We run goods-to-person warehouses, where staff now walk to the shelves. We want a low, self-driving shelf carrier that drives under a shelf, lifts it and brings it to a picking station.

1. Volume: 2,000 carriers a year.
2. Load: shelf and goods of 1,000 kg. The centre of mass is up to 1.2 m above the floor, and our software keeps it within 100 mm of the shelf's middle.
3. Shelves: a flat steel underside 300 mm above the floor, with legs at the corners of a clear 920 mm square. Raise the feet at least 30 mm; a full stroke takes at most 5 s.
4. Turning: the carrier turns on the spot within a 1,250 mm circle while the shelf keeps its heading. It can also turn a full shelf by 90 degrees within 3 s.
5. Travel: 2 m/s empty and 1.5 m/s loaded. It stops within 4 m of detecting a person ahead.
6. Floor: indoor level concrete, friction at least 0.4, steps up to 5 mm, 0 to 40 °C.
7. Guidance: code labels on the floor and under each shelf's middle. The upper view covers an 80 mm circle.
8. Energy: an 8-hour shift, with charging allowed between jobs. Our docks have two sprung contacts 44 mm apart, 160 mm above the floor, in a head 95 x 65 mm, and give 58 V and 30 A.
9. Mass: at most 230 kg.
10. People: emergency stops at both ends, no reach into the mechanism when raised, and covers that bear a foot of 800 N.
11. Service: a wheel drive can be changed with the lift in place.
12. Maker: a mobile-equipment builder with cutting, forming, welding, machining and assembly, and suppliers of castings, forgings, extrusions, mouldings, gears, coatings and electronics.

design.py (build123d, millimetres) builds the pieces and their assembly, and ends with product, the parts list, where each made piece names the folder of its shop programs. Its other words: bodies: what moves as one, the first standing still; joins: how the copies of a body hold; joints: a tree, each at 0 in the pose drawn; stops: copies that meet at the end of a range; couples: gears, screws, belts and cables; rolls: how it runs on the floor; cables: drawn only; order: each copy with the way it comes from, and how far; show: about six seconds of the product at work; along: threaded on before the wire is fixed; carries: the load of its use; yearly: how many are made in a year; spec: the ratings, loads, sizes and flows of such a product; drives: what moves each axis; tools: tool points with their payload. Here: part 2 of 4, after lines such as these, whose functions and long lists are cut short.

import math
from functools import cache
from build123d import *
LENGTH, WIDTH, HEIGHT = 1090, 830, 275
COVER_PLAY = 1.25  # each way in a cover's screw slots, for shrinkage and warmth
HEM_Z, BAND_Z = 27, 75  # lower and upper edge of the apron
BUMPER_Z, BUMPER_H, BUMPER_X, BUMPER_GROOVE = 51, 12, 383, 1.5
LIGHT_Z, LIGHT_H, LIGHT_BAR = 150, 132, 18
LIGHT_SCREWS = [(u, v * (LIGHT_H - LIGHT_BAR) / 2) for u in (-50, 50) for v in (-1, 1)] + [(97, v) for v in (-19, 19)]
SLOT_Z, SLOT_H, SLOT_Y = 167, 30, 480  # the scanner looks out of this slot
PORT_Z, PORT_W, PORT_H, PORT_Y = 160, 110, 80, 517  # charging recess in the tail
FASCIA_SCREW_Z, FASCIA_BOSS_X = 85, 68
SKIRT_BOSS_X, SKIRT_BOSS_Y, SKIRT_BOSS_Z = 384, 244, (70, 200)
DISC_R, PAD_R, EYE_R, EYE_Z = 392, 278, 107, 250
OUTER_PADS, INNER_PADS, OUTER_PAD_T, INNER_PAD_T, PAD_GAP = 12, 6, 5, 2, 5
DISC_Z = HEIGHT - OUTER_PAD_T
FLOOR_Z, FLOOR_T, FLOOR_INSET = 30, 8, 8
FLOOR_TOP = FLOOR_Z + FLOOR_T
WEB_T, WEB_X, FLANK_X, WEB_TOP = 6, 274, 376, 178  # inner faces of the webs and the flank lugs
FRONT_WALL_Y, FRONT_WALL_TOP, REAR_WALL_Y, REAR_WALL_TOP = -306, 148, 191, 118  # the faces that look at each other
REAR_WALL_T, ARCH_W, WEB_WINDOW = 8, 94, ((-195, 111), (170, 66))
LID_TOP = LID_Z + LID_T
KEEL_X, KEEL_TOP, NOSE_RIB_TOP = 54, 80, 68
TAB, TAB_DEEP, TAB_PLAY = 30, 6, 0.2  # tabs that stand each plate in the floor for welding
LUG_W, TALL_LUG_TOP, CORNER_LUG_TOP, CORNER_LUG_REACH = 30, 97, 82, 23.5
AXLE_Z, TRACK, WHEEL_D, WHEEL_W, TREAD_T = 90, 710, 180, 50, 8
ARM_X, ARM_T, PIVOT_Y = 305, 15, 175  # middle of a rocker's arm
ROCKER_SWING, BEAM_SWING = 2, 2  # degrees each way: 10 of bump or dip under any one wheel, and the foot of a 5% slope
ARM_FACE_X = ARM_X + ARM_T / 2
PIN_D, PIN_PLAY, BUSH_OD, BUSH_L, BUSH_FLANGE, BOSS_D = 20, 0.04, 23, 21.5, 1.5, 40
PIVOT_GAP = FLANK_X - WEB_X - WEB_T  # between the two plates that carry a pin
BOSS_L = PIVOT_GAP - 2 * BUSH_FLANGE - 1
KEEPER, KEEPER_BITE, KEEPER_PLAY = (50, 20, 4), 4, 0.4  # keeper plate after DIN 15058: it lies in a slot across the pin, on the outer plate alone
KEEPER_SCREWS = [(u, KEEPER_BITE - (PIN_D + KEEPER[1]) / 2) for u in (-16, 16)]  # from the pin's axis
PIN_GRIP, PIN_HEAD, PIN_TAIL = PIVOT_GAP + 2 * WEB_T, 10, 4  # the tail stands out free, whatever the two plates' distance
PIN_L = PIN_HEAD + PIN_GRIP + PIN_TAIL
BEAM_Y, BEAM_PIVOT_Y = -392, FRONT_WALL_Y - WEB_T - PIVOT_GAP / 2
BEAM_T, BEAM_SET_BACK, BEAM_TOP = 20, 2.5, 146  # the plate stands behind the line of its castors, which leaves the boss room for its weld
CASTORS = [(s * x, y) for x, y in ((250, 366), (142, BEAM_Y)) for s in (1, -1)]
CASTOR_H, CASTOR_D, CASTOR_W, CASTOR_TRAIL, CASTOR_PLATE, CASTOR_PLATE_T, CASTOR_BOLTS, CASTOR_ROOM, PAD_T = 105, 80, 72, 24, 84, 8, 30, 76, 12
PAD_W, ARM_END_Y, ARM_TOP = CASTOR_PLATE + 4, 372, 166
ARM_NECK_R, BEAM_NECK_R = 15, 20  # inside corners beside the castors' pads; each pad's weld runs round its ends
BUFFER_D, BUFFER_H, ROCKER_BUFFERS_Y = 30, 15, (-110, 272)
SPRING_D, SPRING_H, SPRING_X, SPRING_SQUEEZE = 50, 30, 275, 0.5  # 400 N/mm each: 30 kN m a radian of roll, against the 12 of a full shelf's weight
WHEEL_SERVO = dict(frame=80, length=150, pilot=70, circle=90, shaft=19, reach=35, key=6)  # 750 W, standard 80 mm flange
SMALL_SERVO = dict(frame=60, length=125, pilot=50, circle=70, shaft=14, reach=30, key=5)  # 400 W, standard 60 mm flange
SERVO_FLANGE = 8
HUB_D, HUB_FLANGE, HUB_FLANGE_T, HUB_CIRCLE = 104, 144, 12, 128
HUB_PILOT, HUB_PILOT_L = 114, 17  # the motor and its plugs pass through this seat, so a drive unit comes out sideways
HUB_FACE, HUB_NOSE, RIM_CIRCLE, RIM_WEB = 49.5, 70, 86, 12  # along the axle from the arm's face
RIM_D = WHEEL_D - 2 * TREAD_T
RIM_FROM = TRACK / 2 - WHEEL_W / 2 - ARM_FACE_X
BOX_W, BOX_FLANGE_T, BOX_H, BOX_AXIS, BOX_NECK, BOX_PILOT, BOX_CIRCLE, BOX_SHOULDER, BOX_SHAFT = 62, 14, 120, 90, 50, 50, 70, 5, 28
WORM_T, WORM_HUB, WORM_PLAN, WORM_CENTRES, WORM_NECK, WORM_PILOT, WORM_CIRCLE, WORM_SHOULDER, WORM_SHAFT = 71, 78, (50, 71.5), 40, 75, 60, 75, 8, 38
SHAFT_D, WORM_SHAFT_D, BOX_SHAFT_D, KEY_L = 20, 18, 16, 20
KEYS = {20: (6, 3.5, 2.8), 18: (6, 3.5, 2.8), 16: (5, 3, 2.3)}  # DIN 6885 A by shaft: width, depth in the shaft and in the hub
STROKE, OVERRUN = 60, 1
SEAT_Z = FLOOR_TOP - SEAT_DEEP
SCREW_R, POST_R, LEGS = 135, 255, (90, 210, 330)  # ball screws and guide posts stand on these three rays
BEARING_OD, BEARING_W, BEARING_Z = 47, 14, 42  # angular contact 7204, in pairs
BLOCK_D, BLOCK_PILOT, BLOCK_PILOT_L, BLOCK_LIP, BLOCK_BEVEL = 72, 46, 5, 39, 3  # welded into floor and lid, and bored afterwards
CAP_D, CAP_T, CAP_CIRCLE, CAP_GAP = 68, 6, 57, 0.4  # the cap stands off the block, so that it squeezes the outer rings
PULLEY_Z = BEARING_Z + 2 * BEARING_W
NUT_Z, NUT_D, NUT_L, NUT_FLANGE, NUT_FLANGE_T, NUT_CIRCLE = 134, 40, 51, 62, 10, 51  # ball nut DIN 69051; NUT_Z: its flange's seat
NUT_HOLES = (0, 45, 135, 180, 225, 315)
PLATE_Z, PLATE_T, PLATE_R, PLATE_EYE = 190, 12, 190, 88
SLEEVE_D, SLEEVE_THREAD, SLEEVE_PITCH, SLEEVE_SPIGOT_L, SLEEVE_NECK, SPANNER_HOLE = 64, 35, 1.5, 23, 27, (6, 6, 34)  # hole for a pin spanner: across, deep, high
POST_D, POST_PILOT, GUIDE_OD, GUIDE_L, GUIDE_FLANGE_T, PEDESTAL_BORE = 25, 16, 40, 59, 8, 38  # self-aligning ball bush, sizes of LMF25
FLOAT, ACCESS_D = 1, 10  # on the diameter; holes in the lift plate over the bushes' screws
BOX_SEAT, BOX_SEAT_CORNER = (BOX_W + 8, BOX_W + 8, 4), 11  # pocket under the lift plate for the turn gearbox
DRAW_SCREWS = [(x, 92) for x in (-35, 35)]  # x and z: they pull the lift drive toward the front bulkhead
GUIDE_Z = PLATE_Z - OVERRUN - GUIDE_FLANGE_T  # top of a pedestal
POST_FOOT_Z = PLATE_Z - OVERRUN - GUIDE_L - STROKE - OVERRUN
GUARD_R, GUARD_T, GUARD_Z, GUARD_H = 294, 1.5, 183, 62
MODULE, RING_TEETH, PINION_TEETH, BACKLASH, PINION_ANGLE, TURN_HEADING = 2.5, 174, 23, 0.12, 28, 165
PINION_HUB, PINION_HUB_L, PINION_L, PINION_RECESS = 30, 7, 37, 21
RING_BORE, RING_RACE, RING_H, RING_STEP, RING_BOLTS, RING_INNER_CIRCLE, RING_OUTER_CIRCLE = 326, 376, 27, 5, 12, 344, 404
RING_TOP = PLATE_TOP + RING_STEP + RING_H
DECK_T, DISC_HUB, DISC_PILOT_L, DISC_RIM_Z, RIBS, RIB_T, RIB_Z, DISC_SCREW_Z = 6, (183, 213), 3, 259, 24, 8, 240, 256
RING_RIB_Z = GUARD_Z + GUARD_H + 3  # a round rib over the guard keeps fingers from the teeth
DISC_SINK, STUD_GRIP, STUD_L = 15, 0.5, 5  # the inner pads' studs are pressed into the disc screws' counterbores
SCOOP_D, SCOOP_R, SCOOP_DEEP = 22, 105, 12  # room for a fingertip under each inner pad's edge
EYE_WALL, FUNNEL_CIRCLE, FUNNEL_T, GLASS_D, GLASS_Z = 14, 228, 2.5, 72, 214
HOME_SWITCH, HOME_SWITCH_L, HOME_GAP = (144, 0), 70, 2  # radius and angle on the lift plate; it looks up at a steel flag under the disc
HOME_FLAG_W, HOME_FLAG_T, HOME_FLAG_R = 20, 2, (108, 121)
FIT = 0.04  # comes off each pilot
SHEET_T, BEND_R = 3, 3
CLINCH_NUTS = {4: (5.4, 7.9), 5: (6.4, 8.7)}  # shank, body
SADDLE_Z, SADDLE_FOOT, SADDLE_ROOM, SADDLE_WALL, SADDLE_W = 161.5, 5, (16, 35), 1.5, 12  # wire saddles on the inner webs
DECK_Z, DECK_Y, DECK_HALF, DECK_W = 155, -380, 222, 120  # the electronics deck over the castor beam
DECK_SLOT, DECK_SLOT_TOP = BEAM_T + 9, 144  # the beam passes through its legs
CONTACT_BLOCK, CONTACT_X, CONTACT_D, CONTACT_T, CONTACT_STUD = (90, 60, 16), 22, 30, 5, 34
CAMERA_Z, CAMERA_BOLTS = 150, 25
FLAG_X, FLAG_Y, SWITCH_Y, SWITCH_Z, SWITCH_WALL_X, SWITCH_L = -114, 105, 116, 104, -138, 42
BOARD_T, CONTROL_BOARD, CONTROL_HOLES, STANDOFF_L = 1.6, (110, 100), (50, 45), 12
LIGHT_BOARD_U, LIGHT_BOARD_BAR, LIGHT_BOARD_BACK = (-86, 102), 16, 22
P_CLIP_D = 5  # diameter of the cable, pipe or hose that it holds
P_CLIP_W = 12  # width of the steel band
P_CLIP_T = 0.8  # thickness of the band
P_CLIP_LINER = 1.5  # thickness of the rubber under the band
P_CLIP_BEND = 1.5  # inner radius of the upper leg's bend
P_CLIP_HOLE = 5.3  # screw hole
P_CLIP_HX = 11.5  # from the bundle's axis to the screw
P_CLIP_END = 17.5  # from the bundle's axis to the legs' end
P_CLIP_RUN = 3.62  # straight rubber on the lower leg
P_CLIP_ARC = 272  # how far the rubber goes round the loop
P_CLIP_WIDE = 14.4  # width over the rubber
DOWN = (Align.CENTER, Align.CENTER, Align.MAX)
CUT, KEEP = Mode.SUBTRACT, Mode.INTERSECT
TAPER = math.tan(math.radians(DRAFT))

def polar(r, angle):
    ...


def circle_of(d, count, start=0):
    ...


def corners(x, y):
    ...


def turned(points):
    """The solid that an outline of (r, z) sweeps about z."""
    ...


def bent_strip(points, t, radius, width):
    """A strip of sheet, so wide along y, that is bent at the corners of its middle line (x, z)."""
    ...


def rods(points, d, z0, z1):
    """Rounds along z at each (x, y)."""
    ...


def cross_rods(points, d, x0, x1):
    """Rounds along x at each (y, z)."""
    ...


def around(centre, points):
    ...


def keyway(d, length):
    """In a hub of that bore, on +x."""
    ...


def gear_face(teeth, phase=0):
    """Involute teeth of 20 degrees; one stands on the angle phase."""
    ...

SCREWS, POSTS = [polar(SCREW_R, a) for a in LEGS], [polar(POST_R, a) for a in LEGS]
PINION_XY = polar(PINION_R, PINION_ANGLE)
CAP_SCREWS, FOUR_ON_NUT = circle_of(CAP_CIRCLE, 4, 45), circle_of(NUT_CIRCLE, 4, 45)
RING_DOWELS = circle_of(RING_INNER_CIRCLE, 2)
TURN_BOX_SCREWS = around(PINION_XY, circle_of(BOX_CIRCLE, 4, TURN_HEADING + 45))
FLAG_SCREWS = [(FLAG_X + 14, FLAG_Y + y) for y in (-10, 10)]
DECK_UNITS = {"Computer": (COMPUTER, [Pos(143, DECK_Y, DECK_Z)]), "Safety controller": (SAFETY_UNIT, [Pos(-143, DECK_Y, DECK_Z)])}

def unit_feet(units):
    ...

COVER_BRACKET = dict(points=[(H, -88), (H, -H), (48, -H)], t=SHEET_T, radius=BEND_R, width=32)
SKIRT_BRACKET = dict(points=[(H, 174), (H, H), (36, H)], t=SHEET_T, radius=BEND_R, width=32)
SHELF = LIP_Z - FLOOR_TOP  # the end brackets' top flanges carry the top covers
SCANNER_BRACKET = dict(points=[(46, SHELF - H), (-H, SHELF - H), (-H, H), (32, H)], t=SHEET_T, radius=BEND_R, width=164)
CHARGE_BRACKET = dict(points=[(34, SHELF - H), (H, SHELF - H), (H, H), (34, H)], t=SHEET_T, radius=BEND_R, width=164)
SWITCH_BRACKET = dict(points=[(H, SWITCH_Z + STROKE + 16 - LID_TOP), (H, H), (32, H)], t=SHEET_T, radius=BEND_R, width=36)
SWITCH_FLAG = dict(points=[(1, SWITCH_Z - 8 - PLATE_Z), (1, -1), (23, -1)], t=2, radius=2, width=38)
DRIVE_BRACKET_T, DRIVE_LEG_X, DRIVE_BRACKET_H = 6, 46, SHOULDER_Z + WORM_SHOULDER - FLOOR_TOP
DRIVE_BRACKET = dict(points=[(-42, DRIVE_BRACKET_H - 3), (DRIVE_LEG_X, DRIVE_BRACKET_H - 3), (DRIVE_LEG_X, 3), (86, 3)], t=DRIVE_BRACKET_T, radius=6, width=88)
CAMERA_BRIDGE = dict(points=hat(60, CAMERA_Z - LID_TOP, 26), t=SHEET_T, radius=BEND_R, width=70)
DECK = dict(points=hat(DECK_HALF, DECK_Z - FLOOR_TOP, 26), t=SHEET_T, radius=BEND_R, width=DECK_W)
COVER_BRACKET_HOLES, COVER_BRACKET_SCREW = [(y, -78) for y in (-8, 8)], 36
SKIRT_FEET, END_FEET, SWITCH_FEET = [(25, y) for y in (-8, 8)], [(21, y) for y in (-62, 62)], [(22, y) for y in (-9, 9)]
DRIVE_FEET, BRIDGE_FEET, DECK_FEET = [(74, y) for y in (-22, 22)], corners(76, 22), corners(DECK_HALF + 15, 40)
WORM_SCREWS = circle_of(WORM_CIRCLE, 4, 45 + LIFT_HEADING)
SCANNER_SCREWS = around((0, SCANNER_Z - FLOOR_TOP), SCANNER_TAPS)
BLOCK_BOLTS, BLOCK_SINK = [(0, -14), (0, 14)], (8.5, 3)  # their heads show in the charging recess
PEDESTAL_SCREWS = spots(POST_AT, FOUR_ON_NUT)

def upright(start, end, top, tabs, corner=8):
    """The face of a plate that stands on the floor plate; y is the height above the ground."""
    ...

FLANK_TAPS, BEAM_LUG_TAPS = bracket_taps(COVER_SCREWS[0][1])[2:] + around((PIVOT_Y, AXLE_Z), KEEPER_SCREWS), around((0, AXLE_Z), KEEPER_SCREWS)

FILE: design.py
def make_nose_rib():
    """Carries a keel rib on from the front bulkhead to the beam's lug, under the beam."""
    start, end = FRONT_WALL_Y - WEB_T - PIVOT_GAP, FRONT_WALL_Y - WEB_T
    with BuildPart() as rib:
        with BuildSketch():
            Polygon((start, FLOOR_TOP), (end, FLOOR_TOP), (end, KEEL_TOP), (BEAM_Y + BEAM_SET_BACK + BEAM_T / 2 + 2.5, NOSE_RIB_TOP), (start, NOSE_RIB_TOP), align=None)
        extrude(amount=FLOOR_T)
    return rib.part


def make_beam_lug():
    half = KEEL_X + FLOOR_T
    with BuildPart() as lug:
        with BuildSketch() as face:
            add(upright(-half, half, NOSE_RIB_TOP, (0,), corner=0))
            Polygon((-KEEL_X, NOSE_RIB_TOP), (KEEL_X, NOSE_RIB_TOP), (0, AXLE_Z + 32), align=None)
            fillet(face.vertices().group_by(Axis.Y)[-1], 20)
        extrude(amount=WEB_T)
        add(rods([(0, AXLE_Z)], PIN_D, 0, WEB_T) + rods(BEAM_LUG_TAPS, 5, 0, WEB_T), mode=CUT)
    return lug.part


def make_fascia_lug():
    with BuildPart() as lug:
        extrude(upright(-LUG_W / 2, LUG_W / 2, TALL_LUG_TOP, ()), WEB_T)
        add(rods([(0, BUMPER_Z), (0, FASCIA_SCREW_Z)], 5, 0, WEB_T), mode=CUT)
    return lug.part


def make_corner_lug():
    """Its nose stands 1 behind the fascia's foot, and takes a blow on the corner."""
    half = LUG_W / 2
    with BuildPart() as lug:
        with BuildSketch() as face:
            Polygon((-half, FLOOR_TOP), (half, FLOOR_TOP), (CORNER_LUG_REACH, BAND_Z - 10), (CORNER_LUG_REACH, CORNER_LUG_TOP), (-half, CORNER_LUG_TOP), align=None)
            fillet(face.vertices().group_by(Axis.Y)[-1], 2)
        extrude(amount=WEB_T)
        add(rods([(0, BUMPER_Z)], 5, 0, WEB_T), mode=CUT)
    return lug.part


# ---------------------------------------------------------------- suspension
def stop_z(lever, swing):
    """Height of an edge that meets its buffer after the full swing."""
    return round(FLOOR_TOP + BUFFER_H + (lever + BUFFER_D / 2) * math.tan(math.radians(swing)), 1)


def make_rocker_arm():
    pad_z, pad_y, heel_y = CASTOR_H + PAD_T, CASTORS[0][1] - PAD_W / 2, ROCKER_BUFFERS_Y[1]
    nose_z, heel_z = (stop_z(abs(y - PIVOT_Y), ROCKER_SWING) for y in ROCKER_BUFFERS_Y)
    with BuildPart() as arm:
        with BuildSketch() as face:
            Polygon((-128, nose_z), (-80, nose_z), (-62, 38), (-38, 19), (38, 19), (62, 38), (76, heel_z), (heel_y + 20, heel_z), (pad_y - 18, pad_z), (ARM_END_Y, pad_z),
                    (ARM_END_Y, ARM_TOP), (30, ARM_TOP), (-40, 162), (-82, 112), (-128, 96), align=None)
            fillet(face.vertices().filter_by(lambda v: abs(v.Y - pad_z) > 0.1), 8)
            fillet(face.vertices().filter_by(lambda v: abs(v.Y - pad_z) < 0.1 and v.X < pad_y), ARM_NECK_R)
        extrude(amount=ARM_T)
        add(rods([(0, AXLE_Z)], HUB_PILOT, 0, ARM_T) + rods([(PIVOT_Y, AXLE_Z)], BOSS_D + TAB_PLAY, 0, ARM_T), mode=CUT)
        add(rods(around((0, AXLE_Z), circle_of(HUB_CIRCLE, 6)), 6, 0, ARM_T), mode=CUT)
    return arm.part


def make_castor_beam():
    """It arches over the castors, and its feet press on the two springs. The nose ribs end its swing."""
    pad_z, castor_x, foot_z = CASTOR_H + PAD_T, CASTORS[2][0], FLOOR_TOP + SPRING_H - SPRING_SQUEEZE
    heel_z = round(NOSE_RIB_TOP + (KEEL_X + FLOOR_T) * math.tan(math.radians(BEAM_SWING)), 1)
    with BuildPart() as beam:
        with BuildSketch() as face:
            half = [(24, 56), (KEEL_X - 8, heel_z), (KEEL_X + 14, heel_z), (castor_x - PAD_W / 2 - 20, pad_z), (castor_x + PAD_W / 2 + 12, pad_z), (SPRING_X - SPRING_D / 2 - 2, foot_z),
                    (SPRING_X + SPRING_D / 2, foot_z), (SPRING_X + SPRING_D / 2, foot_z + 16), (DECK_HALF - 6, 132), (castor_x + 46, 142), (castor_x - 52, BEAM_TOP)]
            Polygon(*half, *[(-x, z) for x, z in reversed(half)], align=None)
            fillet(face.vertices().filter_by(lambda v: abs(v.Y - pad_z) > 0.1), 4)
            fillet(face.vertices().filter_by(lambda v: abs(v.Y - pad_z) < 0.1), BEAM_NECK_R)
            with Locations((0, AXLE_Z)):
                Circle((BOSS_D + TAB_PLAY) / 2, mode=CUT)
        extrude(amount=BEAM_T)
    return beam.part


def make_pivot_boss():
    with BuildPart() as boss:
        Cylinder(BOSS_D / 2, BOSS_L)
        Cylinder(BUSH_OD / 2, BOSS_L, mode=CUT)
        chamfer(boss.edges().filter_by(GeomType.CIRCLE), 1)
    return boss.part


def castor_pad(outline):
    with BuildPart() as pad:
        with BuildSketch() as face:
            Polygon(*outline, align=None)
            fillet(face.vertices(), 10)
            with Locations(*corners(CASTOR_BOLTS, CASTOR_BOLTS)):
                Circle(4.5, mode=CUT)
        extrude(amount=PAD_T)
    return pad.part


def make_castor_pad():
    r = PAD_W / 2
    return castor_pad([(-r, -r), (r, -r), (r, r), (-r, r)])


def make_rocker_pad():
    """It reaches out under the rocker's arm; the left one is turned over."""
    r, (x, y) = PAD_W / 2, CASTORS[0]
    out = ARM_FACE_X + 8 - x
    return castor_pad([(-r, -r), (out, -r), (out, ARM_END_Y + 6 - y), (r - 4, r), (-r, r)])


def make_pivot_pin():
    """Its origin lies on the outer plate's face, its head on +z and its slot on -y."""
    with BuildPart() as pin:
        with Locations((0, 0, PIN_HEAD)):
            Cylinder((PIN_D - PIN_PLAY) / 2, PIN_L, align=DOWN)
        chamfer(pin.edges().filter_by(GeomType.CIRCLE), 0.8)
        with Locations((0, KEEPER_BITE + KEEPER_PLAY / 2 - PIN_D / 2, KEEPER[2] / 2)):
            Box(2 * PIN_D, PIN_D, KEEPER[2] + KEEPER_PLAY, align=(Align.CENTER, Align.MAX, Align.CENTER), mode=CUT)
    return pin.part


def make_keeper_plate():
    """Its origin is the pin's."""
    with BuildPart() as keeper:
        with BuildSketch():
            with Locations((0, KEEPER_SCREWS[0][1])):
                RectangleRounded(*KEEPER[:2], 3)
            with Locations(*KEEPER_SCREWS):
                Circle(2.75, mode=CUT)
        extrude(amount=KEEPER[2])
    return keeper.part


def make_wheel_rim():
    """Its origin lies on the rocker's face, like the gearbox's."""
    outer, web = RIM_FROM + WHEEL_W, HUB_FACE + RIM_WEB
    with BuildPart() as rim:
        add(turned([(HUB_NOSE / 2, HUB_FACE + 1), (HUB_NOSE / 2 + 1, HUB_FACE), (RIM_D / 2 - 10, HUB_FACE), (RIM_D / 2 - 10, RIM_FROM), (RIM_D / 2, RIM_FROM),
                    (RIM_D / 2, outer), (RIM_D / 2 - 10, outer), (RIM_D / 2 - 10, web), (HUB_NOSE / 2, web)]))
        add(rods(circle_of(RIM_CIRCLE, 8), 5.5, HUB_FACE, web), mode=CUT)
    return rim.part


def make_wheel_tread():
    """Crowned by its draft."""
    edge = WHEEL_D / 2 - WHEEL_W / 2 * TAPER
    with BuildPart() as tread:
        with BuildSketch(Plane.XZ) as section:
            Polygon((RIM_D / 2, RIM_FROM), (edge, RIM_FROM), (WHEEL_D / 2, RIM_FROM + WHEEL_W / 2), (edge, RIM_FROM + WHEEL_W), (RIM_D / 2, RIM_FROM + WHEEL_W), align=None)
            fillet(section.vertices().group_by(Axis.X)[1], 4)
        revolve(axis=Axis.Z)
    return tread.part


# ---------------------------------------------------------------- lift
BLOCK_H = PULLEY_Z - CAP_GAP - FLOOR_TOP


def block_section(stock=0):
    """The stock lies on the bearings' seat and its shoulder."""
    seat, bore, r, pilot = BEARING_Z - FLOOR_TOP + stock, BEARING_OD / 2 - stock, BLOCK_D / 2, BLOCK_PILOT / 2
    return [(BLOCK_LIP / 2, -BLOCK_PILOT_L), (pilot - 0.5, -BLOCK_PILOT_L), (pilot, 0.5 - BLOCK_PILOT_L), (pilot, 0), (r, 0), (r, BLOCK_H - BLOCK_BEVEL), (r - BLOCK_BEVEL, BLOCK_H),
            (BEARING_OD / 2 + 0.5, BLOCK_H), (bore, BLOCK_H - 0.5 - stock), (bore, seat), (BLOCK_LIP / 2, seat)]


def make_bearing_block():
    """Its origin lies on the floor plate, and its top is bevelled for the weld to the lid, which is dressed flush. The seat takes two bearings 7204, H7."""
    with BuildPart() as block:
        add(turned(block_section()))
        add(rods(CAP_SCREWS, 5.5, 0, BLOCK_H), mode=CUT)
    return block.part


def make_bearing_cap():
    """Four screws draw it down from under the floor plate."""
    with BuildPart() as cap:
        with BuildSketch():
            Circle(CAP_D / 2)
            Circle(BLOCK_LIP / 2, mode=CUT)
            with Locations(*CAP_SCREWS):
                Circle(2.5, mode=CUT)
        extrude(amount=CAP_T)
    return cap.part


DOWEL_D, DOWEL_L, DOWEL_DEEP = 8, 16, 7  # its hole is blind, so a dowel cannot drop out
DOWEL_PLAY, DOWEL_SLOT, DOWEL_ROOM = 0.05, 10, 10  # in the slewing ring: a hole locates it, and a radial slot so long clocks it; both are so deep


def blind_hole(d, deep):
    """Its mouth lies on z = 0, and it ends in the drill's point."""
    return turned([(0, -deep - 0.3 * d), (d / 2, -deep), (d / 2, 0), (0, 0)])


SLEEVE_H, SLEEVE_THREAD_L, SPANNER_ANGLES = PLATE_Z - NUT_Z, 14, (0, 90, 180, 270)


def make_nut_sleeve():
    """Its origin lies on the ball nut's flange. Its spigot passes through the lift plate and is threaded M35 x 1.5."""
    r, end, (d, deep, high) = SLEEVE_THREAD / 2, SLEEVE_H + SLEEVE_SPIGOT_L, SPANNER_HOLE
    with BuildPart() as sleeve:
        add(turned([(NUT_D / 2 + 0.5, 0), (SLEEVE_D / 2, 0), (SLEEVE_D / 2, SLEEVE_H), (r, SLEEVE_H), (r, end - 1), (r - 1, end),
                    (SLEEVE_NECK / 2, end), (SLEEVE_NECK / 2, 43), (NUT_D / 2, 43), (NUT_D / 2, 0.5)]))
        add(rods([polar(NUT_CIRCLE / 2, a) for a in NUT_HOLES], 6, 0, 14), mode=CUT)
        with Locations(*[Plane((*polar(SLEEVE_D / 2, a), high), z_dir=(*polar(1, a), 0)) for a in SPANNER_ANGLES]):
            add(blind_hole(d, deep), mode=CUT)
    return sleeve.part


PEDESTAL_L = GUIDE_Z - SEAT_Z


def make_guide_pedestal():
    r, bore, seat = (SLEEVE_D - FIT) / 2, (GUIDE_OD + FLOAT) / 2, PEDESTAL_L - GUIDE_L + GUIDE_FLANGE_T - 2
    with BuildPart() as pedestal:
        add(turned([(PEDESTAL_BORE / 2, 0), (r - 0.5, 0), (r, 0.5), (r, PEDESTAL_L), (bore + 1, PEDESTAL_L), (bore, PEDESTAL_L - 1), (bore, seat), (PEDESTAL_BORE / 2, seat)]))
        add(rods(FOUR_ON_NUT, 6, 0, 16) + rods(FOUR_ON_NUT, 5, PEDESTAL_L - 16, PEDESTAL_L), mode=CUT)
    return pedestal.part


POST_L, POST_THREAD = PLATE_Z - POST_FOOT_Z, 22


def make_guide_post():
    r, pilot, top = POST_D / 2, (POST_PILOT - FIT) / 2, POST_L + PLATE_T - 0.5
    with BuildPart() as post:
        add(turned([(0, 0), (r - 0.5, 0), (r, 0.5), (r, POST_L - 0.5), (r - 0.5, POST_L), (pilot, POST_L), (pilot, top - 1), (pilot - 1, top), (0, top)]))
        add(rods([(0, 0)], 10, 0, POST_THREAD) + rods([(0, 0)], 10, top - POST_THREAD, top), mode=CUT)
    return post.part


PLATE_BORES = {SLEEVE_THREAD + FLOAT: SCREWS, POST_PILOT: POSTS, BOX_PILOT: [PINION_XY]}
PLATE_TOOLING = [polar(118, a + side) for a in LEGS for side in (-22, 22)]  # hold the plate on the mill
PLATE_HOLES = {7: PLATE_TOOLING, ACCESS_D: PEDESTAL_SCREWS, 5.5: TURN_BOX_SCREWS}
BOX_SEAT_AT = Pos(*PINION_XY) * Rot(0, 0, TURN_HEADING)
PLATE_TAPS = {8: circle_of(RING_INNER_CIRCLE, RING_BOLTS, 15), 4: FLAG_SCREWS, 12: [polar(*HOME_SWITCH)]}


def lift_plate_face():
    with BuildSketch() as face:
        Circle(PLATE_R)
        for angle in LEGS:
            with Locations(Rot(0, 0, angle)):
                Polygon((100, -110), (GUARD_R + 5, -22), (GUARD_R + 5, 22), (100, 110), align=None)
        with Locations(Rot(0, 0, PINION_ANGLE)):
            Polygon((140, -95), (GUARD_R - 2, -29), (GUARD_R - 2, 29), (140, 95), align=None)
        Circle(GUARD_R, mode=KEEP)
        fillet(face.vertices(), 8)
        Circle(PLATE_EYE, mode=CUT)
    return face.sketch


def guard_planes(r):
    """Planes at the tips of the lift plate's legs that face outward."""
    return [Plane((*polar(r, a), PLATE_T / 2), z_dir=(*polar(1, a), 0)) for a in LEGS]


def make_lift_plate():
    """Faced on both sides: the slewing ring lies on it, and posts and sleeves stand square to it."""
    with BuildPart() as plate:
        extrude(lift_plate_face(), PLATE_T)
        add([rod for table in (PLATE_BORES, PLATE_HOLES, PLATE_TAPS) for d, points in table.items() for rod in rods(points, d, 0, PLATE_T)], mode=CUT)
        with BuildSketch(Plane(BOX_SEAT_AT)):
            RectangleRounded(*BOX_SEAT[:2], BOX_SEAT_CORNER)
        extrude(amount=BOX_SEAT[2], mode=CUT)
        with Locations(*[(x, y, PLATE_T) for x, y in RING_DOWELS]):
            add(blind_hole(DOWEL_D, DOWEL_DEEP), mode=CUT)
        with Locations(*guard_planes(GUARD_R)):
            Cylinder(2, 22, mode=CUT)
    return plate.part


def make_gap_guard():
    """Closes the gap under the raised disc. Its origin lies under the lift plate, and its butt seam on +x."""
    with BuildPart() as guard:
        with BuildSketch(Plane.XY.offset(GUARD_Z - PLATE_Z)):
            Circle(GUARD_R + GUARD_T)
            Circle(GUARD_R, mode=CUT)
        extrude(amount=GUARD_H)
        with Locations(*guard_planes(GUARD_R)):
            Cylinder(2.5, 8, mode=CUT)
    return guard.part


# ---------------------------------------------------------------- turntable
PINION_TIP_R = MODULE * (PINION_TEETH + 2) / 2
PINION_SECTION = [(BOX_SHAFT_D / 2 + 0.5, 0), (PINION_HUB / 2, 0), (PINION_HUB / 2, PINION_HUB_L), (PINION_TIP_R, PINION_HUB_L), (PINION_TIP_R, PINION_L),
                  (PINION_RECESS / 2, PINION_L), (PINION_RECESS / 2, BOX_SHAFT + 0.5), (BOX_SHAFT_D / 2, BOX_SHAFT + 0.5), (BOX_SHAFT_D / 2, 0.5)]


def make_pinion():
    with BuildPart() as pinion:
        extrude(gear_face(PINION_TEETH), PINION_L, dir=(0, 0, 1))
        add(turned([(r + (r == PINION_TIP_R), z) for r, z in PINION_SECTION]), mode=KEEP)
        add(keyway(BOX_SHAFT_D, PINION_L), mode=CUT)
    return pinion.part


DISC_SCREWS, FUNNEL_SCREWS = circle_of(RING_OUTER_CIRCLE, RING_BOLTS, 15), circle_of(FUNNEL_CIRCLE, 4, 45)
SCOOPS = circle_of(2 * SCOOP_R, INNER_PADS)
DISC_PILOT_R = (RING_RACE + 2 - 2 * FIT) / 2


def disc_casting(stock=0):
    """Deck, rim, eye, hub and ribs with their draft; stock lies on the faces that are milled."""
    top, under, (hub0, hub1), eye = DISC_Z + stock, DISC_Z - DECK_T, DISC_HUB, EYE_R + EYE_WALL
    foot = RING_TOP - DISC_PILOT_L - stock
    with BuildPart() as disc:
        with BuildSketch(Plane.XZ) as section:
            Polygon((EYE_R, top), (EYE_R + 0.8, EYE_Z - stock), (eye, EYE_Z - stock), (eye + 0.8, under), (hub0 - 1.5, under), (hub0, foot), (hub1, foot), (hub1 + 1.5, under),
                    (GUARD_R - 3.6, under), (GUARD_R - 3, RING_RIB_Z), (GUARD_R + 4, RING_RIB_Z), (GUARD_R + 4.6, under),
                    (DISC_R - 8.3, under), (DISC_R - 8, DISC_RIM_Z), (DISC_R + stock + 0.1, DISC_RIM_Z), (DISC_R + stock + 0.5, top), align=None)
            fillet(section.vertices().filter_by(lambda v: abs(v.Y - under) < 0.01), 3)
        revolve(axis=Axis.Z)
        with BuildPart(mode=Mode.PRIVATE) as rib:
            with BuildSketch(Plane.YZ.offset(hub1 - 5)) as tee:
                half = [(RIB_T / 2, RIB_Z), (RIB_T / 2 + 2 * TAPER * (under - RIB_Z), under), (RIB_T + 2, under), (RIB_T + 2, under + 1)]
                Polygon(*half, *[(-y, z) for y, z in reversed(half)], align=None)
                fillet(tee.vertices().filter_by(lambda v: abs(v.Y - under) < 0.01 and abs(v.X) < RIB_T), 3)
            extrude(amount=DISC_R - hub1 + 1)
            split(bisect_by=Plane((hub1, 0, RIB_Z), z_dir=(RIB_Z - DISC_RIM_Z - 1, 0, DISC_R - 8 - hub1)))
        with PolarLocations(0, RIBS, 180 / RIBS):
            add(rib.part)
    return disc.part


def make_disc():
    with BuildPart() as disc:
        add(disc_casting())
        Cylinder(DISC_R, 2 * HEIGHT, mode=KEEP)
        add(turned([(DISC_PILOT_R, RING_TOP), (DISC_HUB[1] + 3, RING_TOP), (DISC_HUB[1] + 3, RING_TOP - 5), (DISC_PILOT_R, RING_TOP - 5)]), mode=CUT)  # seat of the slewing ring
        add(rods(DISC_SCREWS, 9, RING_TOP, DISC_Z) + rods(FUNNEL_SCREWS, 4, EYE_Z, EYE_Z + 11), mode=CUT)
        add(rods(DISC_SCREWS, DISC_SINK, DISC_SCREW_Z, DISC_Z) + rods(SCOOPS, SCOOP_D, DISC_Z - SCOOP_DEEP, DISC_Z), mode=CUT)
    return disc.part

def grip_pad(r0, r1, count, t):
    """One sector of a ring about the origin, on +x."""
    half = math.pi / count
    apex = PAD_GAP / 2 / math.sin(half)
    with BuildPart() as pad:
        with BuildSketch() as face:
            Circle(r1)
            Circle(r0, mode=CUT)
            Polygon((apex, 0), (apex + 500, -500 * math.tan(half)), (apex + 500, 500 * math.tan(half)), align=None, mode=KEEP)
            fillet(face.vertices(), 2)
        extrude(amount=t)
    return pad.part


@cache
def make_outer_pad():
    return grip_pad(PAD_R, DISC_R - 0.5, OUTER_PADS, OUTER_PAD_T)


@cache
def make_inner_pad():
    """It bears no load; a finger in the disc's scoop peels it off to bare two of the disc's screws."""
    r = (DISC_SINK + STUD_GRIP) / 2
    with BuildPart() as pad:
        add(grip_pad(EYE_R + 0.5, PAD_R - 2, INNER_PADS, INNER_PAD_T))
        with Locations(DISC_SCREWS[0], DISC_SCREWS[-1]):
            add(turned([(r - 2.5, 0), (r - 2.3, -STUD_L), (r - 0.8, -STUD_L), (r, 1.5 - STUD_L), (r, 0)]))
    return pad.part


FUNNEL_TOP = [(GLASS_D / 2 - 7, GLASS_Z), (GLASS_D / 2 + 2, GLASS_Z), (EYE_R - 2, EYE_Z), (EYE_R + EYE_WALL - 1, EYE_Z)]
FUNNEL_UNDER = [(r + out, z - FUNNEL_T) for (r, z), out in zip(reversed(FUNNEL_TOP), (0, 0.7, 0.7, 0))]


def make_funnel():
    with BuildPart() as funnel:
        add(turned(FUNNEL_TOP + FUNNEL_UNDER))
        add(rods(FUNNEL_SCREWS, 4.5, EYE_Z - FUNNEL_T, EYE_Z), mode=CUT)
    return funnel.part


HOME_FLAG_Z = EYE_Z - FUNNEL_T - HOME_FLAG_T


def make_home_flag():
    """A steel bow under two of the funnel's screws. Only its tongue reaches over the home switch; behind it there is no metal for 20."""
    (r0, r1), reach = HOME_FLAG_R, HOME_SWITCH[0] + HOME_FLAG_W / 2
    with BuildPart() as flag:
        with BuildSketch() as face:
            Circle(r1)
            Polygon((0, 0), polar(2 * r1, -49), polar(2 * r1, 49), align=None, mode=KEEP)
            Rectangle(reach, HOME_FLAG_W, align=(Align.MIN, Align.CENTER))
            Circle(r0, mode=CUT)
            fillet(face.vertices(), 2)
            with Locations(FUNNEL_SCREWS[0], FUNNEL_SCREWS[-1]):
                Circle(2.25, mode=CUT)
        extrude(amount=HOME_FLAG_T)
    return flag.part


# ---------------------------------------------------------------- brackets, contacts and boards
@cache
def make_cover_bracket():
    with BuildPart() as bracket:
        add(bent_strip(**COVER_BRACKET))
        add(cross_rods(COVER_BRACKET_HOLES, 5.5, 0, SHEET_T) + rods([(COVER_BRACKET_SCREW, 0)], CLINCH_NUTS[5][0], -SHEET_T, 0), mode=CUT)
    return bracket.part


@cache
def make_skirt_bracket():
    with BuildPart() as bracket:
        add(bent_strip(**SKIRT_BRACKET))
        with BuildSketch(Plane.YZ):
            with Locations(*[(0, z - FLOOR_TOP) for z in SKIRT_BOSS_Z]):
                SlotOverall(4.5 + 2 * COVER_PLAY, 4.5)
        extrude(amount=SHEET_T, mode=CUT)
        add(rods(SKIRT_FEET, 6.6, 0, SHEET_T), mode=CUT)
    return bracket.part


FASCIA_BOSSES = [(s * FASCIA_BOSS_X, SLOT_Z - FLOOR_TOP) for s in (-1, 1)]
CONTACT_TAPS = around((0, PORT_Z - FLOOR_TOP), BLOCK_BOLTS)
DRAW_TAPS = [(x, z - FLOOR_TOP) for x, z in DRAW_SCREWS]


def end_foot_holes():
    """For an end bracket's foot screws, and for their driver in the shelf above."""
    return rods(END_FEET, 6.6, 0, SHEET_T) + rods(END_FEET, 12, SHELF - SHEET_T, SHELF)


def make_scanner_bracket():
    with BuildPart() as bracket:
        add(bent_strip(**SCANNER_BRACKET))
        add(cross_rods(FASCIA_BOSSES, 5, -SHEET_T, 0) + cross_rods(SCANNER_SCREWS, 5.5, -SHEET_T, 0) + end_foot_holes(), mode=CUT)
    return bracket.part


def make_charge_bracket():
    z = PORT_Z - FLOOR_TOP
    with BuildPart() as bracket:
        add(bent_strip(**CHARGE_BRACKET))
        add(cross_rods(FASCIA_BOSSES, 5, 0, SHEET_T) + cross_rods(CONTACT_TAPS, 4, 0, SHEET_T), mode=CUT)
        add(cross_rods([(-CONTACT_X, z), (CONTACT_X, z)], 28, 0, SHEET_T) + end_foot_holes(), mode=CUT)
    return bracket.part


def make_switch_bracket():
    with BuildPart() as bracket:
        add(bent_strip(**SWITCH_BRACKET))
        add(cross_rods([(0, SWITCH_Z + up - LID_TOP) for up in (0, STROKE)], 12.5, 0, SHEET_T) + rods(SWITCH_FEET, 4.5, 0, SHEET_T), mode=CUT)
    return bracket.part


def make_switch_flag():
    """Only its foot passes in front of the two lift switches."""
    with BuildPart() as flag:
        add(bent_strip(**SWITCH_FLAG))
        with BuildSketch(Plane.YZ):
            with Locations((-5, SWITCH_Z + 8 - PLATE_Z)):
                RectangleRounded(40, 64, 3, align=(Align.MIN, Align.MIN))
        extrude(amount=SWITCH_FLAG["t"], mode=CUT)
        add(rods(around((-FLAG_X, -FLAG_Y), FLAG_SCREWS), 4.5, -SWITCH_FLAG["t"], 0), mode=CUT)
    return flag.part


def make_drive_bracket():
    """Carries the lift's gearmotor; two draw screws pull it along its slots to tension the belt, and keep it there."""
    with BuildPart() as bracket:
        add(bent_strip(**DRIVE_BRACKET))
        add(rods([(0, 0)], WORM_PILOT + 0.4, 20, DRIVE_BRACKET_H) + rods(WORM_SCREWS, 6.6, 20, DRIVE_BRACKET_H), mode=CUT)
        add(cross_rods(DRAW_TAPS, 6, DRIVE_LEG_X - DRIVE_BRACKET_T, DRIVE_LEG_X + DRIVE_BRACKET_T), mode=CUT)
        with BuildSketch():
            with Locations(*DRIVE_FEET):
                SlotOverall(14, 9)
        extrude(amount=DRIVE_BRACKET_T, mode=CUT)
    return bracket.part


def make_camera_bridge():
    with BuildPart() as bridge:
        add(bent_strip(**CAMERA_BRIDGE))
        add(rods(BRIDGE_FEET, 4.5, 0, SHEET_T) + rods(corners(CAMERA_BOLTS, CAMERA_BOLTS), 4.5, 20, CAMERA_Z), mode=CUT)
    return bridge.part


def make_electronics_deck():
    with BuildPart() as deck:
        add(bent_strip(**DECK))
        with BuildSketch(Plane.YZ):
            with Locations((BEAM_Y + BEAM_SET_BACK - DECK_Y, 0)):
                RectangleRounded(DECK_SLOT, 2 * (DECK_SLOT_TOP - FLOOR_TOP), 3)
        extrude(amount=2 * DECK_HALF, both=True, mode=CUT)
        add(rods(DECK_FEET, 6.6, 0, SHEET_T) + rods(around((0, -DECK_Y), unit_feet(DECK_UNITS)), CLINCH_NUTS[4][0], 20, DECK_Z) + rods(corners(*CONTROL_HOLES), 4.2, 20, DECK_Z), mode=CUT)
    return deck.part


def make_contact_block():
    with BuildPart() as block:
        with BuildSketch():
            RectangleRounded(*CONTACT_BLOCK[:2], 4)
        extrude(amount=CONTACT_BLOCK[2])
        add(rods([(-CONTACT_X, 0), (CONTACT_X, 0)], 8.2, 0, CONTACT_BLOCK[2]) + rods(BLOCK_BOLTS, 4.5, 0, CONTACT_BLOCK[2]), mode=CUT)
        add(rods(BLOCK_BOLTS, BLOCK_SINK[0], CONTACT_BLOCK[2] - BLOCK_SINK[1], CONTACT_BLOCK[2]), mode=CUT)
    return block.part


def make_charge_contact():
    """A copper button whose M8 stud takes the cable's lug."""
    r = CONTACT_D / 2
    return turned([(0, -CONTACT_STUD), (3.2, -CONTACT_STUD), (4, 0.8 - CONTACT_STUD), (4, 0), (r, 0), (r, CONTACT_T - 1), (r - 1, CONTACT_T), (0, CONTACT_T)])


def make_control_board():
    with BuildPart() as board:
        with BuildSketch():
            RectangleRounded(*CONTROL_BOARD, 3)
            with Locations(*corners(*CONTROL_HOLES)):
                Circle(1.6, mode=CUT)
        extrude(amount=BOARD_T)
    return board.part


@cache
def make_light_board():
    (u0, u1), v = LIGHT_BOARD_U, (LIGHT_H - LIGHT_BAR + LIGHT_BOARD_BAR) / 2
    inner_u, inner_v = u1 - LIGHT_BOARD_BACK, v - LIGHT_BOARD_BAR
    with BuildPart() as board:
        with BuildSketch() as face:
            Polygon((u0, -v), (u1, -v), (u1, v), (u0, v), (u0, inner_v), (inner_u, inner_v), (inner_u, -inner_v), (u0, -inner_v), align=None)
            fillet(face.vertices(), 2)
            with Locations(*LIGHT_SCREWS):
                Circle(1.6, mode=CUT)
        extrude(amount=BOARD_T)
    return board.part


# ---------------------------------------------------------------- bought: screws and small parts
CAP_HEADS = {4: (7, 3), 5: (8.5, 4), 6: (10, 5), 8: (13, 6), 10: (16, 8)}  # ISO 4762: head, key
BUTTON_HEADS = {3: (5.7, 1.65, 2), 4: (7.6, 2.2, 2.5), 5: (9.5, 2.75, 3), 6: (10.5, 3.3, 4), 8: (14, 4.4, 5)}  # ISO 7380: head, height, key
PAN_HEADS = {2.9: (5.5, 2.4), 4.2: (8, 3.5)}


def headed(d, length, head, key):
    """A screw from its head's outline; the shank points to -z."""
    with BuildPart() as screw:
        add(turned([(0, -length), (0.39 * d, -length), (d / 2, 0.11 * d - length), (d / 2, 0), *head, (0, head[-1][1])]))
        with BuildSketch(Plane.XY.offset(head[-1][1])):
            RegularPolygon(key / 2, 6, major_radius=False)
        extrude(amount=-0.55 * head[-1][1], mode=CUT)
    return screw.part


@cache
def make_cap_screw(d, length):
    r, key = CAP_HEADS[d][0] / 2, CAP_HEADS[d][1]
    return headed(d, length, [(r, 0), (r, 0.9 * d), (r - 0.1 * d, d)], key)


@cache
def make_button_screw(d, length):
    head, high, key = BUTTON_HEADS[d]
    return headed(d, length, [(head / 2, 0), (head / 2, 0.15 * high), (0.44 * head, 0.5 * high), (0.33 * head, high)], key)


@cache
def make_tapping_screw(d, length):
    head, high = PAN_HEADS[d]
    with BuildPart() as screw:
        add(turned([(0, -length), (0.1 * d, -length), (d / 2, 0.8 * d - length), (d / 2, 0), (head / 2, 0), (head / 2, 0.58 * high), (0.33 * head, high), (0, high)]))
        with Locations(Pos(0, 0, high), Pos(0, 0, high) * Rot(0, 0, 90)):
            Box(0.5 * head, 0.12 * head, high, mode=CUT)
    return screw.part


CAP, BUTTON, TAPPING = "ISO4762 M", "ISO7380 M", "TAPPING "
# A machine screw that clamps plastic has a nylon patch, goes in dry and is tightened 0.3 N m above the patch's drag
FASTENERS = {  # machine screws that clamp only metal, and the lock nuts, go in with medium threadlocker
    "Castor screw": (BUTTON, 8, 20), "Keeper screw": (CAP, 5, 10), "Hub screw": (CAP, 6, 20), "Rim screw": (CAP, 5, 25), "Motor screw": (CAP, 5, 20),
    "Cap screw": (CAP, 5, 45), "Nut screw": (CAP, 6, 20),
    "Pedestal screw": (BUTTON, 6, 20), "Guide screw": (CAP, 5, 16), "Post screw": (CAP, 10, 20),
    "Lift gearbox screw": (BUTTON, 6, 12), "Tension screw": (CAP, 8, 16), "Draw screw": (CAP, 6, 60), "Pulley screw": (CAP, 6, 20),
    "Turn gearbox screw": (BUTTON, 5, 16), "Pinion screw": (BUTTON, 5, 16), "Ring screw": (CAP, 8, 30), "Disc screw": (CAP, 8, 40),
    "Guard screw": (BUTTON, 4, 10), "Flag screw": (CAP, 4, 10), "Funnel screw": (BUTTON, 4, 10), "Home flag screw": (BUTTON, 4, 12),
    "Unit screw": (CAP, 4, 10), "Lid screw": (CAP, 4, 8), "Deck unit screw": (CAP, 4, 10), "Board screw": (BUTTON, 3, 6), "Battery screw": (CAP, 8, 12), "Camera screw": (CAP, 4, 12),
    "Bridge screw": (CAP, 4, 8), "Foot screw": (CAP, 6, 10), "Scanner screw": (CAP, 5, 10), "Contact block screw": (BUTTON, 4, 20), "Earth screw": (BUTTON, 4, 10),
    "Cover bracket screw": (BUTTON, 5, 10), "Cover screw": (BUTTON, 5, 10), "Apron screw": (BUTTON, 5, 10), "Fascia screw": (BUTTON, 5, 10),
    "Saddle screw": (BUTTON, 4, 10), "Rear saddle screw": (BUTTON, 4, 12), "Clip screw": (BUTTON, 5, 8),
    "Skirt screw": (TAPPING, 4.2, 16), "Fascia boss screw": (TAPPING, 4.2, 16), "Light screw": (TAPPING, 2.9, 9.5),
}


def make_screw(name):
    kind, d, length = FASTENERS[name]
    return {CAP: make_cap_screw, BUTTON: make_button_screw, TAPPING: make_tapping_screw}[kind](d, length)


@cache
def make_ring(bore, outside, thick):
    """A washer, or any plain ring, on z = 0."""
    return turned([(bore / 2, 0), (outside / 2, 0), (outside / 2, thick), (bore / 2, thick)])


@cache
def make_hex_nut(d, flats, thick):
    with BuildPart() as nut:
        with BuildSketch():
            RegularPolygon(flats / 2, 6, major_radius=False)
            Circle(d / 2, mode=CUT)
        extrude(amount=thick)
    return nut.part


def make_clinch_nut(d):
    shank, body = CLINCH_NUTS[d]
    return turned([(d / 2, -0.9), (shank / 2, -0.9), (shank / 2, 0), (body / 2, 0), (body / 2, 2), (d / 2, 2)])


def make_p_clip_band():
    r, b = P_CLIP_D / 2 + P_CLIP_LINER + P_CLIP_T / 2, P_CLIP_BEND + P_CLIP_T / 2  # to the middle of the band: the loop, the upper leg's bend
    zl, zu = r + P_CLIP_T / 2, 1.5 * P_CLIP_T + 0.2
    fall = math.asin((zl - zu - b) / (r + b))
    xb = (r + b) * math.cos(fall)
    deg = math.degrees(fall)
    with BuildPart() as band:
        with BuildLine(Plane.XZ) as path:
            Line((P_CLIP_END, P_CLIP_T / 2), (0, P_CLIP_T / 2))
            CenterArc((0, zl), r, -90, -270 - deg)
            CenterArc((xb, zu + b), b, 180 - deg, 90 + deg)
            Line((xb, zu), (P_CLIP_END, zu))
        with BuildSketch(Plane(origin=(P_CLIP_END, 0, P_CLIP_T / 2), x_dir=(0, 1, 0), z_dir=(-1, 0, 0))):
            Rectangle(P_CLIP_W, P_CLIP_T)
        sweep(path=path.line)
        with Locations((P_CLIP_HX, 0)):
            Cylinder(P_CLIP_HOLE / 2, 10, mode=Mode.SUBTRACT)
        fillet(band.edges().filter_by(Axis.Z).group_by(Axis.X)[-1], 0.4 * P_CLIP_W)  # the legs' rounded ends
    return band.part


def make_p_clip_liner():
    r = P_CLIP_D / 2 + P_CLIP_LINER  # the band's inside
    zl = r + P_CLIP_T
    with BuildPart() as liner:
        with BuildSketch(Plane.YZ) as channel:  # a channel that grips the band's edges
            with Locations((0, (P_CLIP_T + P_CLIP_LINER - 0.8) / 2)):
                Rectangle(P_CLIP_WIDE, P_CLIP_T + P_CLIP_LINER + 0.8)
            with Locations((0, P_CLIP_T / 2)):
                Rectangle(P_CLIP_W + 0.1, P_CLIP_T + 0.1, mode=Mode.SUBTRACT)
            with Locations((0, -0.5)):
                Rectangle(P_CLIP_W - 4, 1.2, mode=Mode.SUBTRACT)
        extrude(amount=P_CLIP_RUN)
        revolve(channel.sketch, axis=Axis((0, 0, zl), (0, 1, 0)), revolution_arc=P_CLIP_ARC)
        split(bisect_by=Plane.XY)  # the screw presses the lips flat on the face below
    return liner.part


def make_wire_saddle():
    """Its foot lies on z = 0, and the cables run along x; they go in through the slit."""
    deep, wide = SADDLE_ROOM
    with BuildPart() as saddle:
        with BuildSketch(Plane.YZ):
            RectangleRounded(wide + 2 * SADDLE_WALL, SADDLE_FOOT + deep + SADDLE_WALL, 2, align=(Align.CENTER, Align.MIN))
            with Locations((0, SADDLE_FOOT)):
                RectangleRounded(wide, deep, 1, align=(Align.CENTER, Align.MIN), mode=CUT)
                Rectangle(1, 2 * deep, align=(Align.CENTER, Align.MIN), mode=CUT)
        extrude(amount=SADDLE_W / 2, both=True)
        add(rods([(0, 0)], 4, 0, SADDLE_FOOT), mode=CUT)
    return saddle.part


TRIM_WALL, TRIM_LIP = 1.5, 6


def edge_trim(t, length):
    """Along a bulkhead's top, which lies on z = 0."""
    with BuildPart() as trim:
        with BuildSketch(Plane.YZ):
            with Locations((0, TRIM_WALL)):
                RectangleRounded(t + 2 * TRIM_WALL, TRIM_LIP + TRIM_WALL, 1, align=(Align.CENTER, Align.MAX))
            Rectangle(t, 2 * TRIM_LIP, align=(Align.CENTER, Align.MAX), mode=CUT)
        extrude(amount=length / 2, both=True)
    return trim.part


def make_edge_trim():
    return edge_trim(WEB_T, 2 * WEB_X - 4)


def make_rear_trim():
    return edge_trim(REAR_WALL_T, WEB_X - KEEL_X - 10)


LUG_T, LUG_REACH, CONTACT_NUT_T = 2, 30, 6.8


def make_cable_lug():
    """Its palm lies on z = 0 and its barrel points along -y."""
    with BuildPart() as lug:
        with BuildSketch():
            with Locations((0, -5)):
                SlotOverall(25, 15, rotation=90)
            Circle(4.2, mode=CUT)
        extrude(amount=LUG_T)
        with BuildSketch(Plane.XZ.offset(12)):
            with Locations((0, 3.5)):
                Circle(3.5)
        extrude(amount=LUG_REACH - 12)
    return lug.part


def make_dowel():
    r = DOWEL_D / 2
    return turned([(0, 0), (r - 0.6, 0), (r, 0.6), (r, DOWEL_L - 0.6), (r - 0.6, DOWEL_L), (0, DOWEL_L)])


@cache
def make_key(wide):
    """Lies along z with its back on x = 0."""
    with BuildPart() as key:
        with BuildSketch(Plane.YZ):
            SlotOverall(KEY_L, wide, rotation=90)
        extrude(amount=wide)
    return key.part


def make_pivot_bush():
    foot = BUSH_FLANGE - BUSH_L
    return turned([(PIN_D / 2, foot), (BUSH_OD / 2 - 0.2, foot), (BUSH_OD / 2, foot + 0.6), (BUSH_OD / 2, 0), (15, 0), (15, BUSH_FLANGE), (PIN_D / 2 + 1, BUSH_FLANGE), (PIN_D / 2, 0.5)])


def rubber_foot(d, high, stud):
    return turned([(0, -FLOOR_T), (stud / 2, -FLOOR_T), (stud / 2, 0), (d / 2, 0), (d / 2, high - 1), (d / 2 - 1, high), (0, high)])


def make_buffer():
    return rubber_foot(BUFFER_D, BUFFER_H, 8)


def make_beam_spring():
    return rubber_foot(SPRING_D, SPRING_H, 10)


# ---------------------------------------------------------------- bought: running gear
# Castors, motors and gearboxes have their frames, pilots and shafts; the balls, teeth, brakes and seals inside them are left out
CASTOR_HEAD = CASTOR_H - CASTOR_PLATE_T


def make_castor_plate():
    """A castor's plate and fork have their origin on the ground, under the swivel."""
    z = CASTOR_HEAD
    with BuildPart() as plate:
        with BuildSketch(Plane.XY.offset(z)):
            RectangleRounded(CASTOR_PLATE, CASTOR_PLATE, 12)
            with Locations(*corners(CASTOR_BOLTS, CASTOR_BOLTS)):
                Circle(4, mode=CUT)
        extrude(amount=CASTOR_PLATE_T)
        add(turned([(0, z - 11), (16, z - 11), (16, z - 8), (12, z - 8), (12, z), (0, z)]))  # king pin
    return plate.part


def make_castor_fork():
    z, axle = CASTOR_HEAD, CASTOR_D / 2
    with BuildPart() as fork:
        add(turned([(0, z - 14), (34, z - 14), (36, z - 12), (36, z - 0.05), (12.05, z - 0.05), (12.05, z - 7.95), (16.05, z - 7.95), (16.05, z - 11.05), (0, z - 11.05)]))
        with BuildSketch(Plane.YZ) as leg:
            Polygon((-26, z - 13), (CASTOR_TRAIL - 14, axle - 17), (CASTOR_TRAIL + 18, axle - 17), (CASTOR_TRAIL + 18, axle + 14), (32, z - 13), align=None)
            fillet(leg.vertices().group_by(Axis.Y)[0], 10)
            with Locations((CASTOR_TRAIL, axle)):
                Circle(7.55, mode=CUT)
        extrude(amount=7.9, both=True)
    return fork.part


def make_castor_wheels():
    """Two wheels on one axle along z."""
    r, w = CASTOR_D / 2, CASTOR_W / 2
    side = [(7.5, 8), (r - 2, 8), (r, 10), (r, w - 2), (r - 2, w), (r - 8, w), (r - 9, w - 2), (13, w - 2), (13, w), (0, w)]
    return turned([(x, -z) for x, z in reversed(side)] + side)


def rotor_outline(servo, play):
    body, shaft = 0.26 * servo["frame"] + play, servo["shaft"] / 2 + play
    return [(0, 30 - servo["length"] - play), (body, 30 - servo["length"] - play), (body, play - 20), (shaft, play - 20), (shaft, servo["reach"]), (0, servo["reach"])]


def servo_plugs(servo):
    """Middles of the power and the encoder plug."""
    return [(0, servo["frame"] / 2 + 7, z - servo["length"]) for z in (60, 38)]


def servo_case(servo):
    """Flange face on z = 0, the body behind it, the plugs on +y."""
    frame, length = servo["frame"], servo["length"]
    with BuildPart() as case:
        with BuildSketch():
            RectangleRounded(frame, frame, 5)
            with Locations(*circle_of(servo["circle"], 4, 45)):
                Circle(2.75, mode=CUT)
        extrude(amount=-SERVO_FLANGE)
        with BuildSketch(Plane.XY.offset(-SERVO_FLANGE)):
            Rectangle(frame, frame)
            Rectangle(servo["circle"] - 11, servo["circle"] - 11, rotation=45, mode=KEEP)
        extrude(amount=SERVO_FLANGE + 24 - length)
        add(rods([(0, 0)], 0.72 * frame, -length, 24 - length) + rods([(0, 0)], servo["pilot"] - FIT, 0, 3))  # encoder cap, pilot
        with Locations(*servo_plugs(servo)):
            Box(22, 14, 16)
        add(turned(rotor_outline(servo, 0.05)), mode=CUT)
    return case.part


def servo_rotor(servo):
    """With the key that is sold in its shaft."""
    with BuildPart() as rotor:
        add(turned(rotor_outline(servo, 0)))
        with BuildSketch(Plane.YZ):
            with Locations((0, servo["reach"] - 12)):
                SlotOverall(20, servo["key"], rotation=90)
        extrude(amount=servo["shaft"] / 2 + 0.4 * servo["key"])
    return rotor.part


def keyed(section, servo, z0, z1):
    """A gearbox's hollow input, with the way for the motor's key."""
    with BuildPart() as hub:
        add(turned(section))
        with Locations((0, 0, z0)):
            Box(servo["shaft"] / 2 + 0.45 * servo["key"], servo["key"], z1 - z0, align=(Align.MIN, Align.CENTER, Align.MIN), mode=CUT)
    return hub.part


def make_wheel_motor_case():
    return servo_case(WHEEL_SERVO)


def make_wheel_motor_rotor():
    return servo_rotor(WHEEL_SERVO)


@cache
def make_small_motor_case():
    return servo_case(SMALL_SERVO)


@cache
def make_small_motor_rotor():
    return servo_rotor(SMALL_SERVO)


def make_hub_gearbox_housing():
    """The three parts of a hub gearbox have their origin on the rocker's face."""
    pilot, back = (HUB_PILOT - FIT) / 2, -HUB_PILOT_L
    with BuildPart() as housing:
        add(turned([(WHEEL_SERVO["pilot"] / 2, back), (pilot - 1, back), (pilot, back + 1), (pilot, 0), (HUB_FLANGE / 2, 0), (HUB_FLANGE / 2, HUB_FLANGE_T), (30, HUB_FLANGE_T),
                    (30, 36), (35, 36), (35, 44), (7.05, 44), (7.05, 22.05), (15.05, 22.05), (15.05, -12.05), (12.6, -12.05), (12.6, back + 3.5), (WHEEL_SERVO["pilot"] / 2, back + 3.5)]))
        add(rods(circle_of(HUB_CIRCLE, 6), 6.6, 0, HUB_FLANGE_T) + rods(circle_of(WHEEL_SERVO["circle"], 4, 45), 5, back, back + 15), mode=CUT)
        add(rods(circle_of(HUB_CIRCLE, 6), 11, HUB_FLANGE_T - 6.5, HUB_FLANGE_T), mode=CUT)
    return housing.part


def make_hub_gearbox_hub():
    nose = (HUB_NOSE - FIT) / 2
    with BuildPart() as hub:
        add(turned([(30.05, HUB_FLANGE_T + 1.5), (HUB_D / 2, HUB_FLANGE_T + 1.5), (HUB_D / 2, HUB_FACE), (nose, HUB_FACE), (nose, 63), (nose - 1, 64), (0, 64),
                    (0, 46), (28, 46), (28, 44.05), (35.05, 44.05), (35.05, 35.95), (30.05, 35.95)]))
        add(rods(circle_of(RIM_CIRCLE, 8), 5, HUB_FACE - 16, HUB_FACE), mode=CUT)
    return hub.part


def make_hub_gearbox_input():
    bore = WHEEL_SERVO["shaft"] / 2
    return keyed([(bore, -12), (15, -12), (15, 22), (7, 22), (7, 45), (0, 45), (0, 19), (bore, 19)], WHEEL_SERVO, -12, 19)


def key_place(d, z):
    return Pos(d / 2 - KEYS[d][1], 0, z)


def keyseat(d, z):
    return key_place(d, z) * make_key(KEYS[d][0])


# Both gearboxes have their mounting face on z = 0, their output on +z and their motor on +x.
BOX_MOTOR, WORM_MOTOR = (Plane(at, x_dir=(0, 0, 1), z_dir=(-1, 0, 0)).location for at in ((BOX_NECK, 0, -BOX_AXIS), (WORM_NECK, -WORM_CENTRES, -WORM_T / 2)))
BOX_KEY_Z, WORM_KEY_Z, END_TAP = BOX_SHOULDER + BOX_SHAFT / 2, WORM_SHOULDER + WORM_SHAFT / 2, 18
WORM_HUB_END = (WORM_HUB - WORM_T) / 2


def motor_seat():
    """What a gearbox leaves free for a 60 mm servo: its pilot, the input hub and four tapped holes."""
    pilot = SMALL_SERVO["pilot"] / 2
    return [turned([(0, 0), (pilot, 0), (pilot, 3.5), (9.8, 3.5), (9.8, 4.95), (12.05, 4.95), (12.05, 32.05), (0, 32.05)]), *rods(circle_of(SMALL_SERVO["circle"], 4, 45), 5, 0, 14)]


def output_shaft(inside, d, length, tap, key_z):
    """A gearbox's output: what lies inside it, then a keyed shaft with a tapped end."""
    r, shoulder = (d - FIT / 2) / 2, inside[-1][1]
    end = shoulder + length
    with BuildPart() as output:
        add(turned([*inside, (r, shoulder), (r, end - 0.5), (r - 0.5, end), (tap / 2, end), (tap / 2, end - END_TAP), (0, end - END_TAP)]))
        add(keyseat(d, key_z), mode=CUT)
    return output.part


def box_output_outline(play):
    return [(0, -BOX_AXIS - 12 - play), (17 + play, -BOX_AXIS - 12 - play), (17 + play, play - 6), (12 + play, play - 6), (12 + play, BOX_SHOULDER)]


def make_angle_gearbox_housing():
    frame = SMALL_SERVO["frame"]
    with BuildPart() as housing:
        with BuildSketch():
            RectangleRounded(BOX_W, BOX_W, 5)
        extrude(amount=-BOX_FLANGE_T)
        Cylinder(frame / 2, BOX_H, align=DOWN)  # the planetary stages
        with BuildSketch(Plane(BOX_MOTOR)):  # the bevel stage
            RectangleRounded(2 * (BOX_H - BOX_AXIS), frame + 1, 5)
        extrude(amount=BOX_NECK)
        add(rods([(0, 0)], BOX_PILOT - FIT, 0, 3))
        add([turned([*box_output_outline(0.05), (0, BOX_SHOULDER)]), *rods(circle_of(BOX_CIRCLE, 4, 45), 5, -12, 0)], mode=CUT)
        with Locations(BOX_MOTOR):
            add(motor_seat(), mode=CUT)
    return housing.part


def make_angle_gearbox_output():
    return output_shaft(box_output_outline(0), BOX_SHAFT_D, BOX_SHAFT, 5, BOX_KEY_Z)


def worm_output_outline(play):
    """The hollow hub with the worm wheel, and the plug-in shaft's two ends."""
    back = -WORM_T - WORM_HUB_END
    return [(0, back - 6), (9, back - 6), (9, back), (15 + play, back), (15 + play, -48 - play), (27 + play, -48 - play), (27 + play, play - 23), (15 + play, play - 23),
            (15 + play, WORM_HUB_END), (12, WORM_HUB_END), (12, WORM_SHOULDER)]


def make_worm_gearbox_housing():
    half, worm_side = WORM_PLAN
    with BuildPart() as housing:
        with BuildSketch():
            with Locations((0, half)):
                RectangleRounded(2 * half, half + worm_side, 6, align=(Align.CENTER, Align.MAX))
        extrude(amount=-WORM_T)
        with BuildSketch(Plane(WORM_MOTOR)):
            RectangleRounded(SMALL_SERVO["frame"], SMALL_SERVO["frame"], 5)
        extrude(amount=WORM_NECK - half + 1)
        add(rods([(0, 0)], WORM_PILOT - FIT, 0, 2.5))
        add([turned([*worm_output_outline(0.05), (0, WORM_SHOULDER)]), *rods(circle_of(WORM_CIRCLE, 4, 45), 6, -9, 0)], mode=CUT)
        with Locations(WORM_MOTOR):
            add(motor_seat() + rods([(0, 0)], 24.1, 31, WORM_NECK + 25.05), mode=CUT)
    return housing.part


def make_worm_gearbox_output():
    return output_shaft(worm_output_outline(0), WORM_SHAFT_D, WORM_SHAFT, 6, WORM_KEY_Z)


def make_worm_gearbox_input():
    """Its origin is the motor's; the worm reaches past the wheel."""
    with BuildPart() as worm:
        add(make_angle_gearbox_input())
        add(rods([(0, 0)], 24, 32, WORM_NECK + 25))
    return worm.part
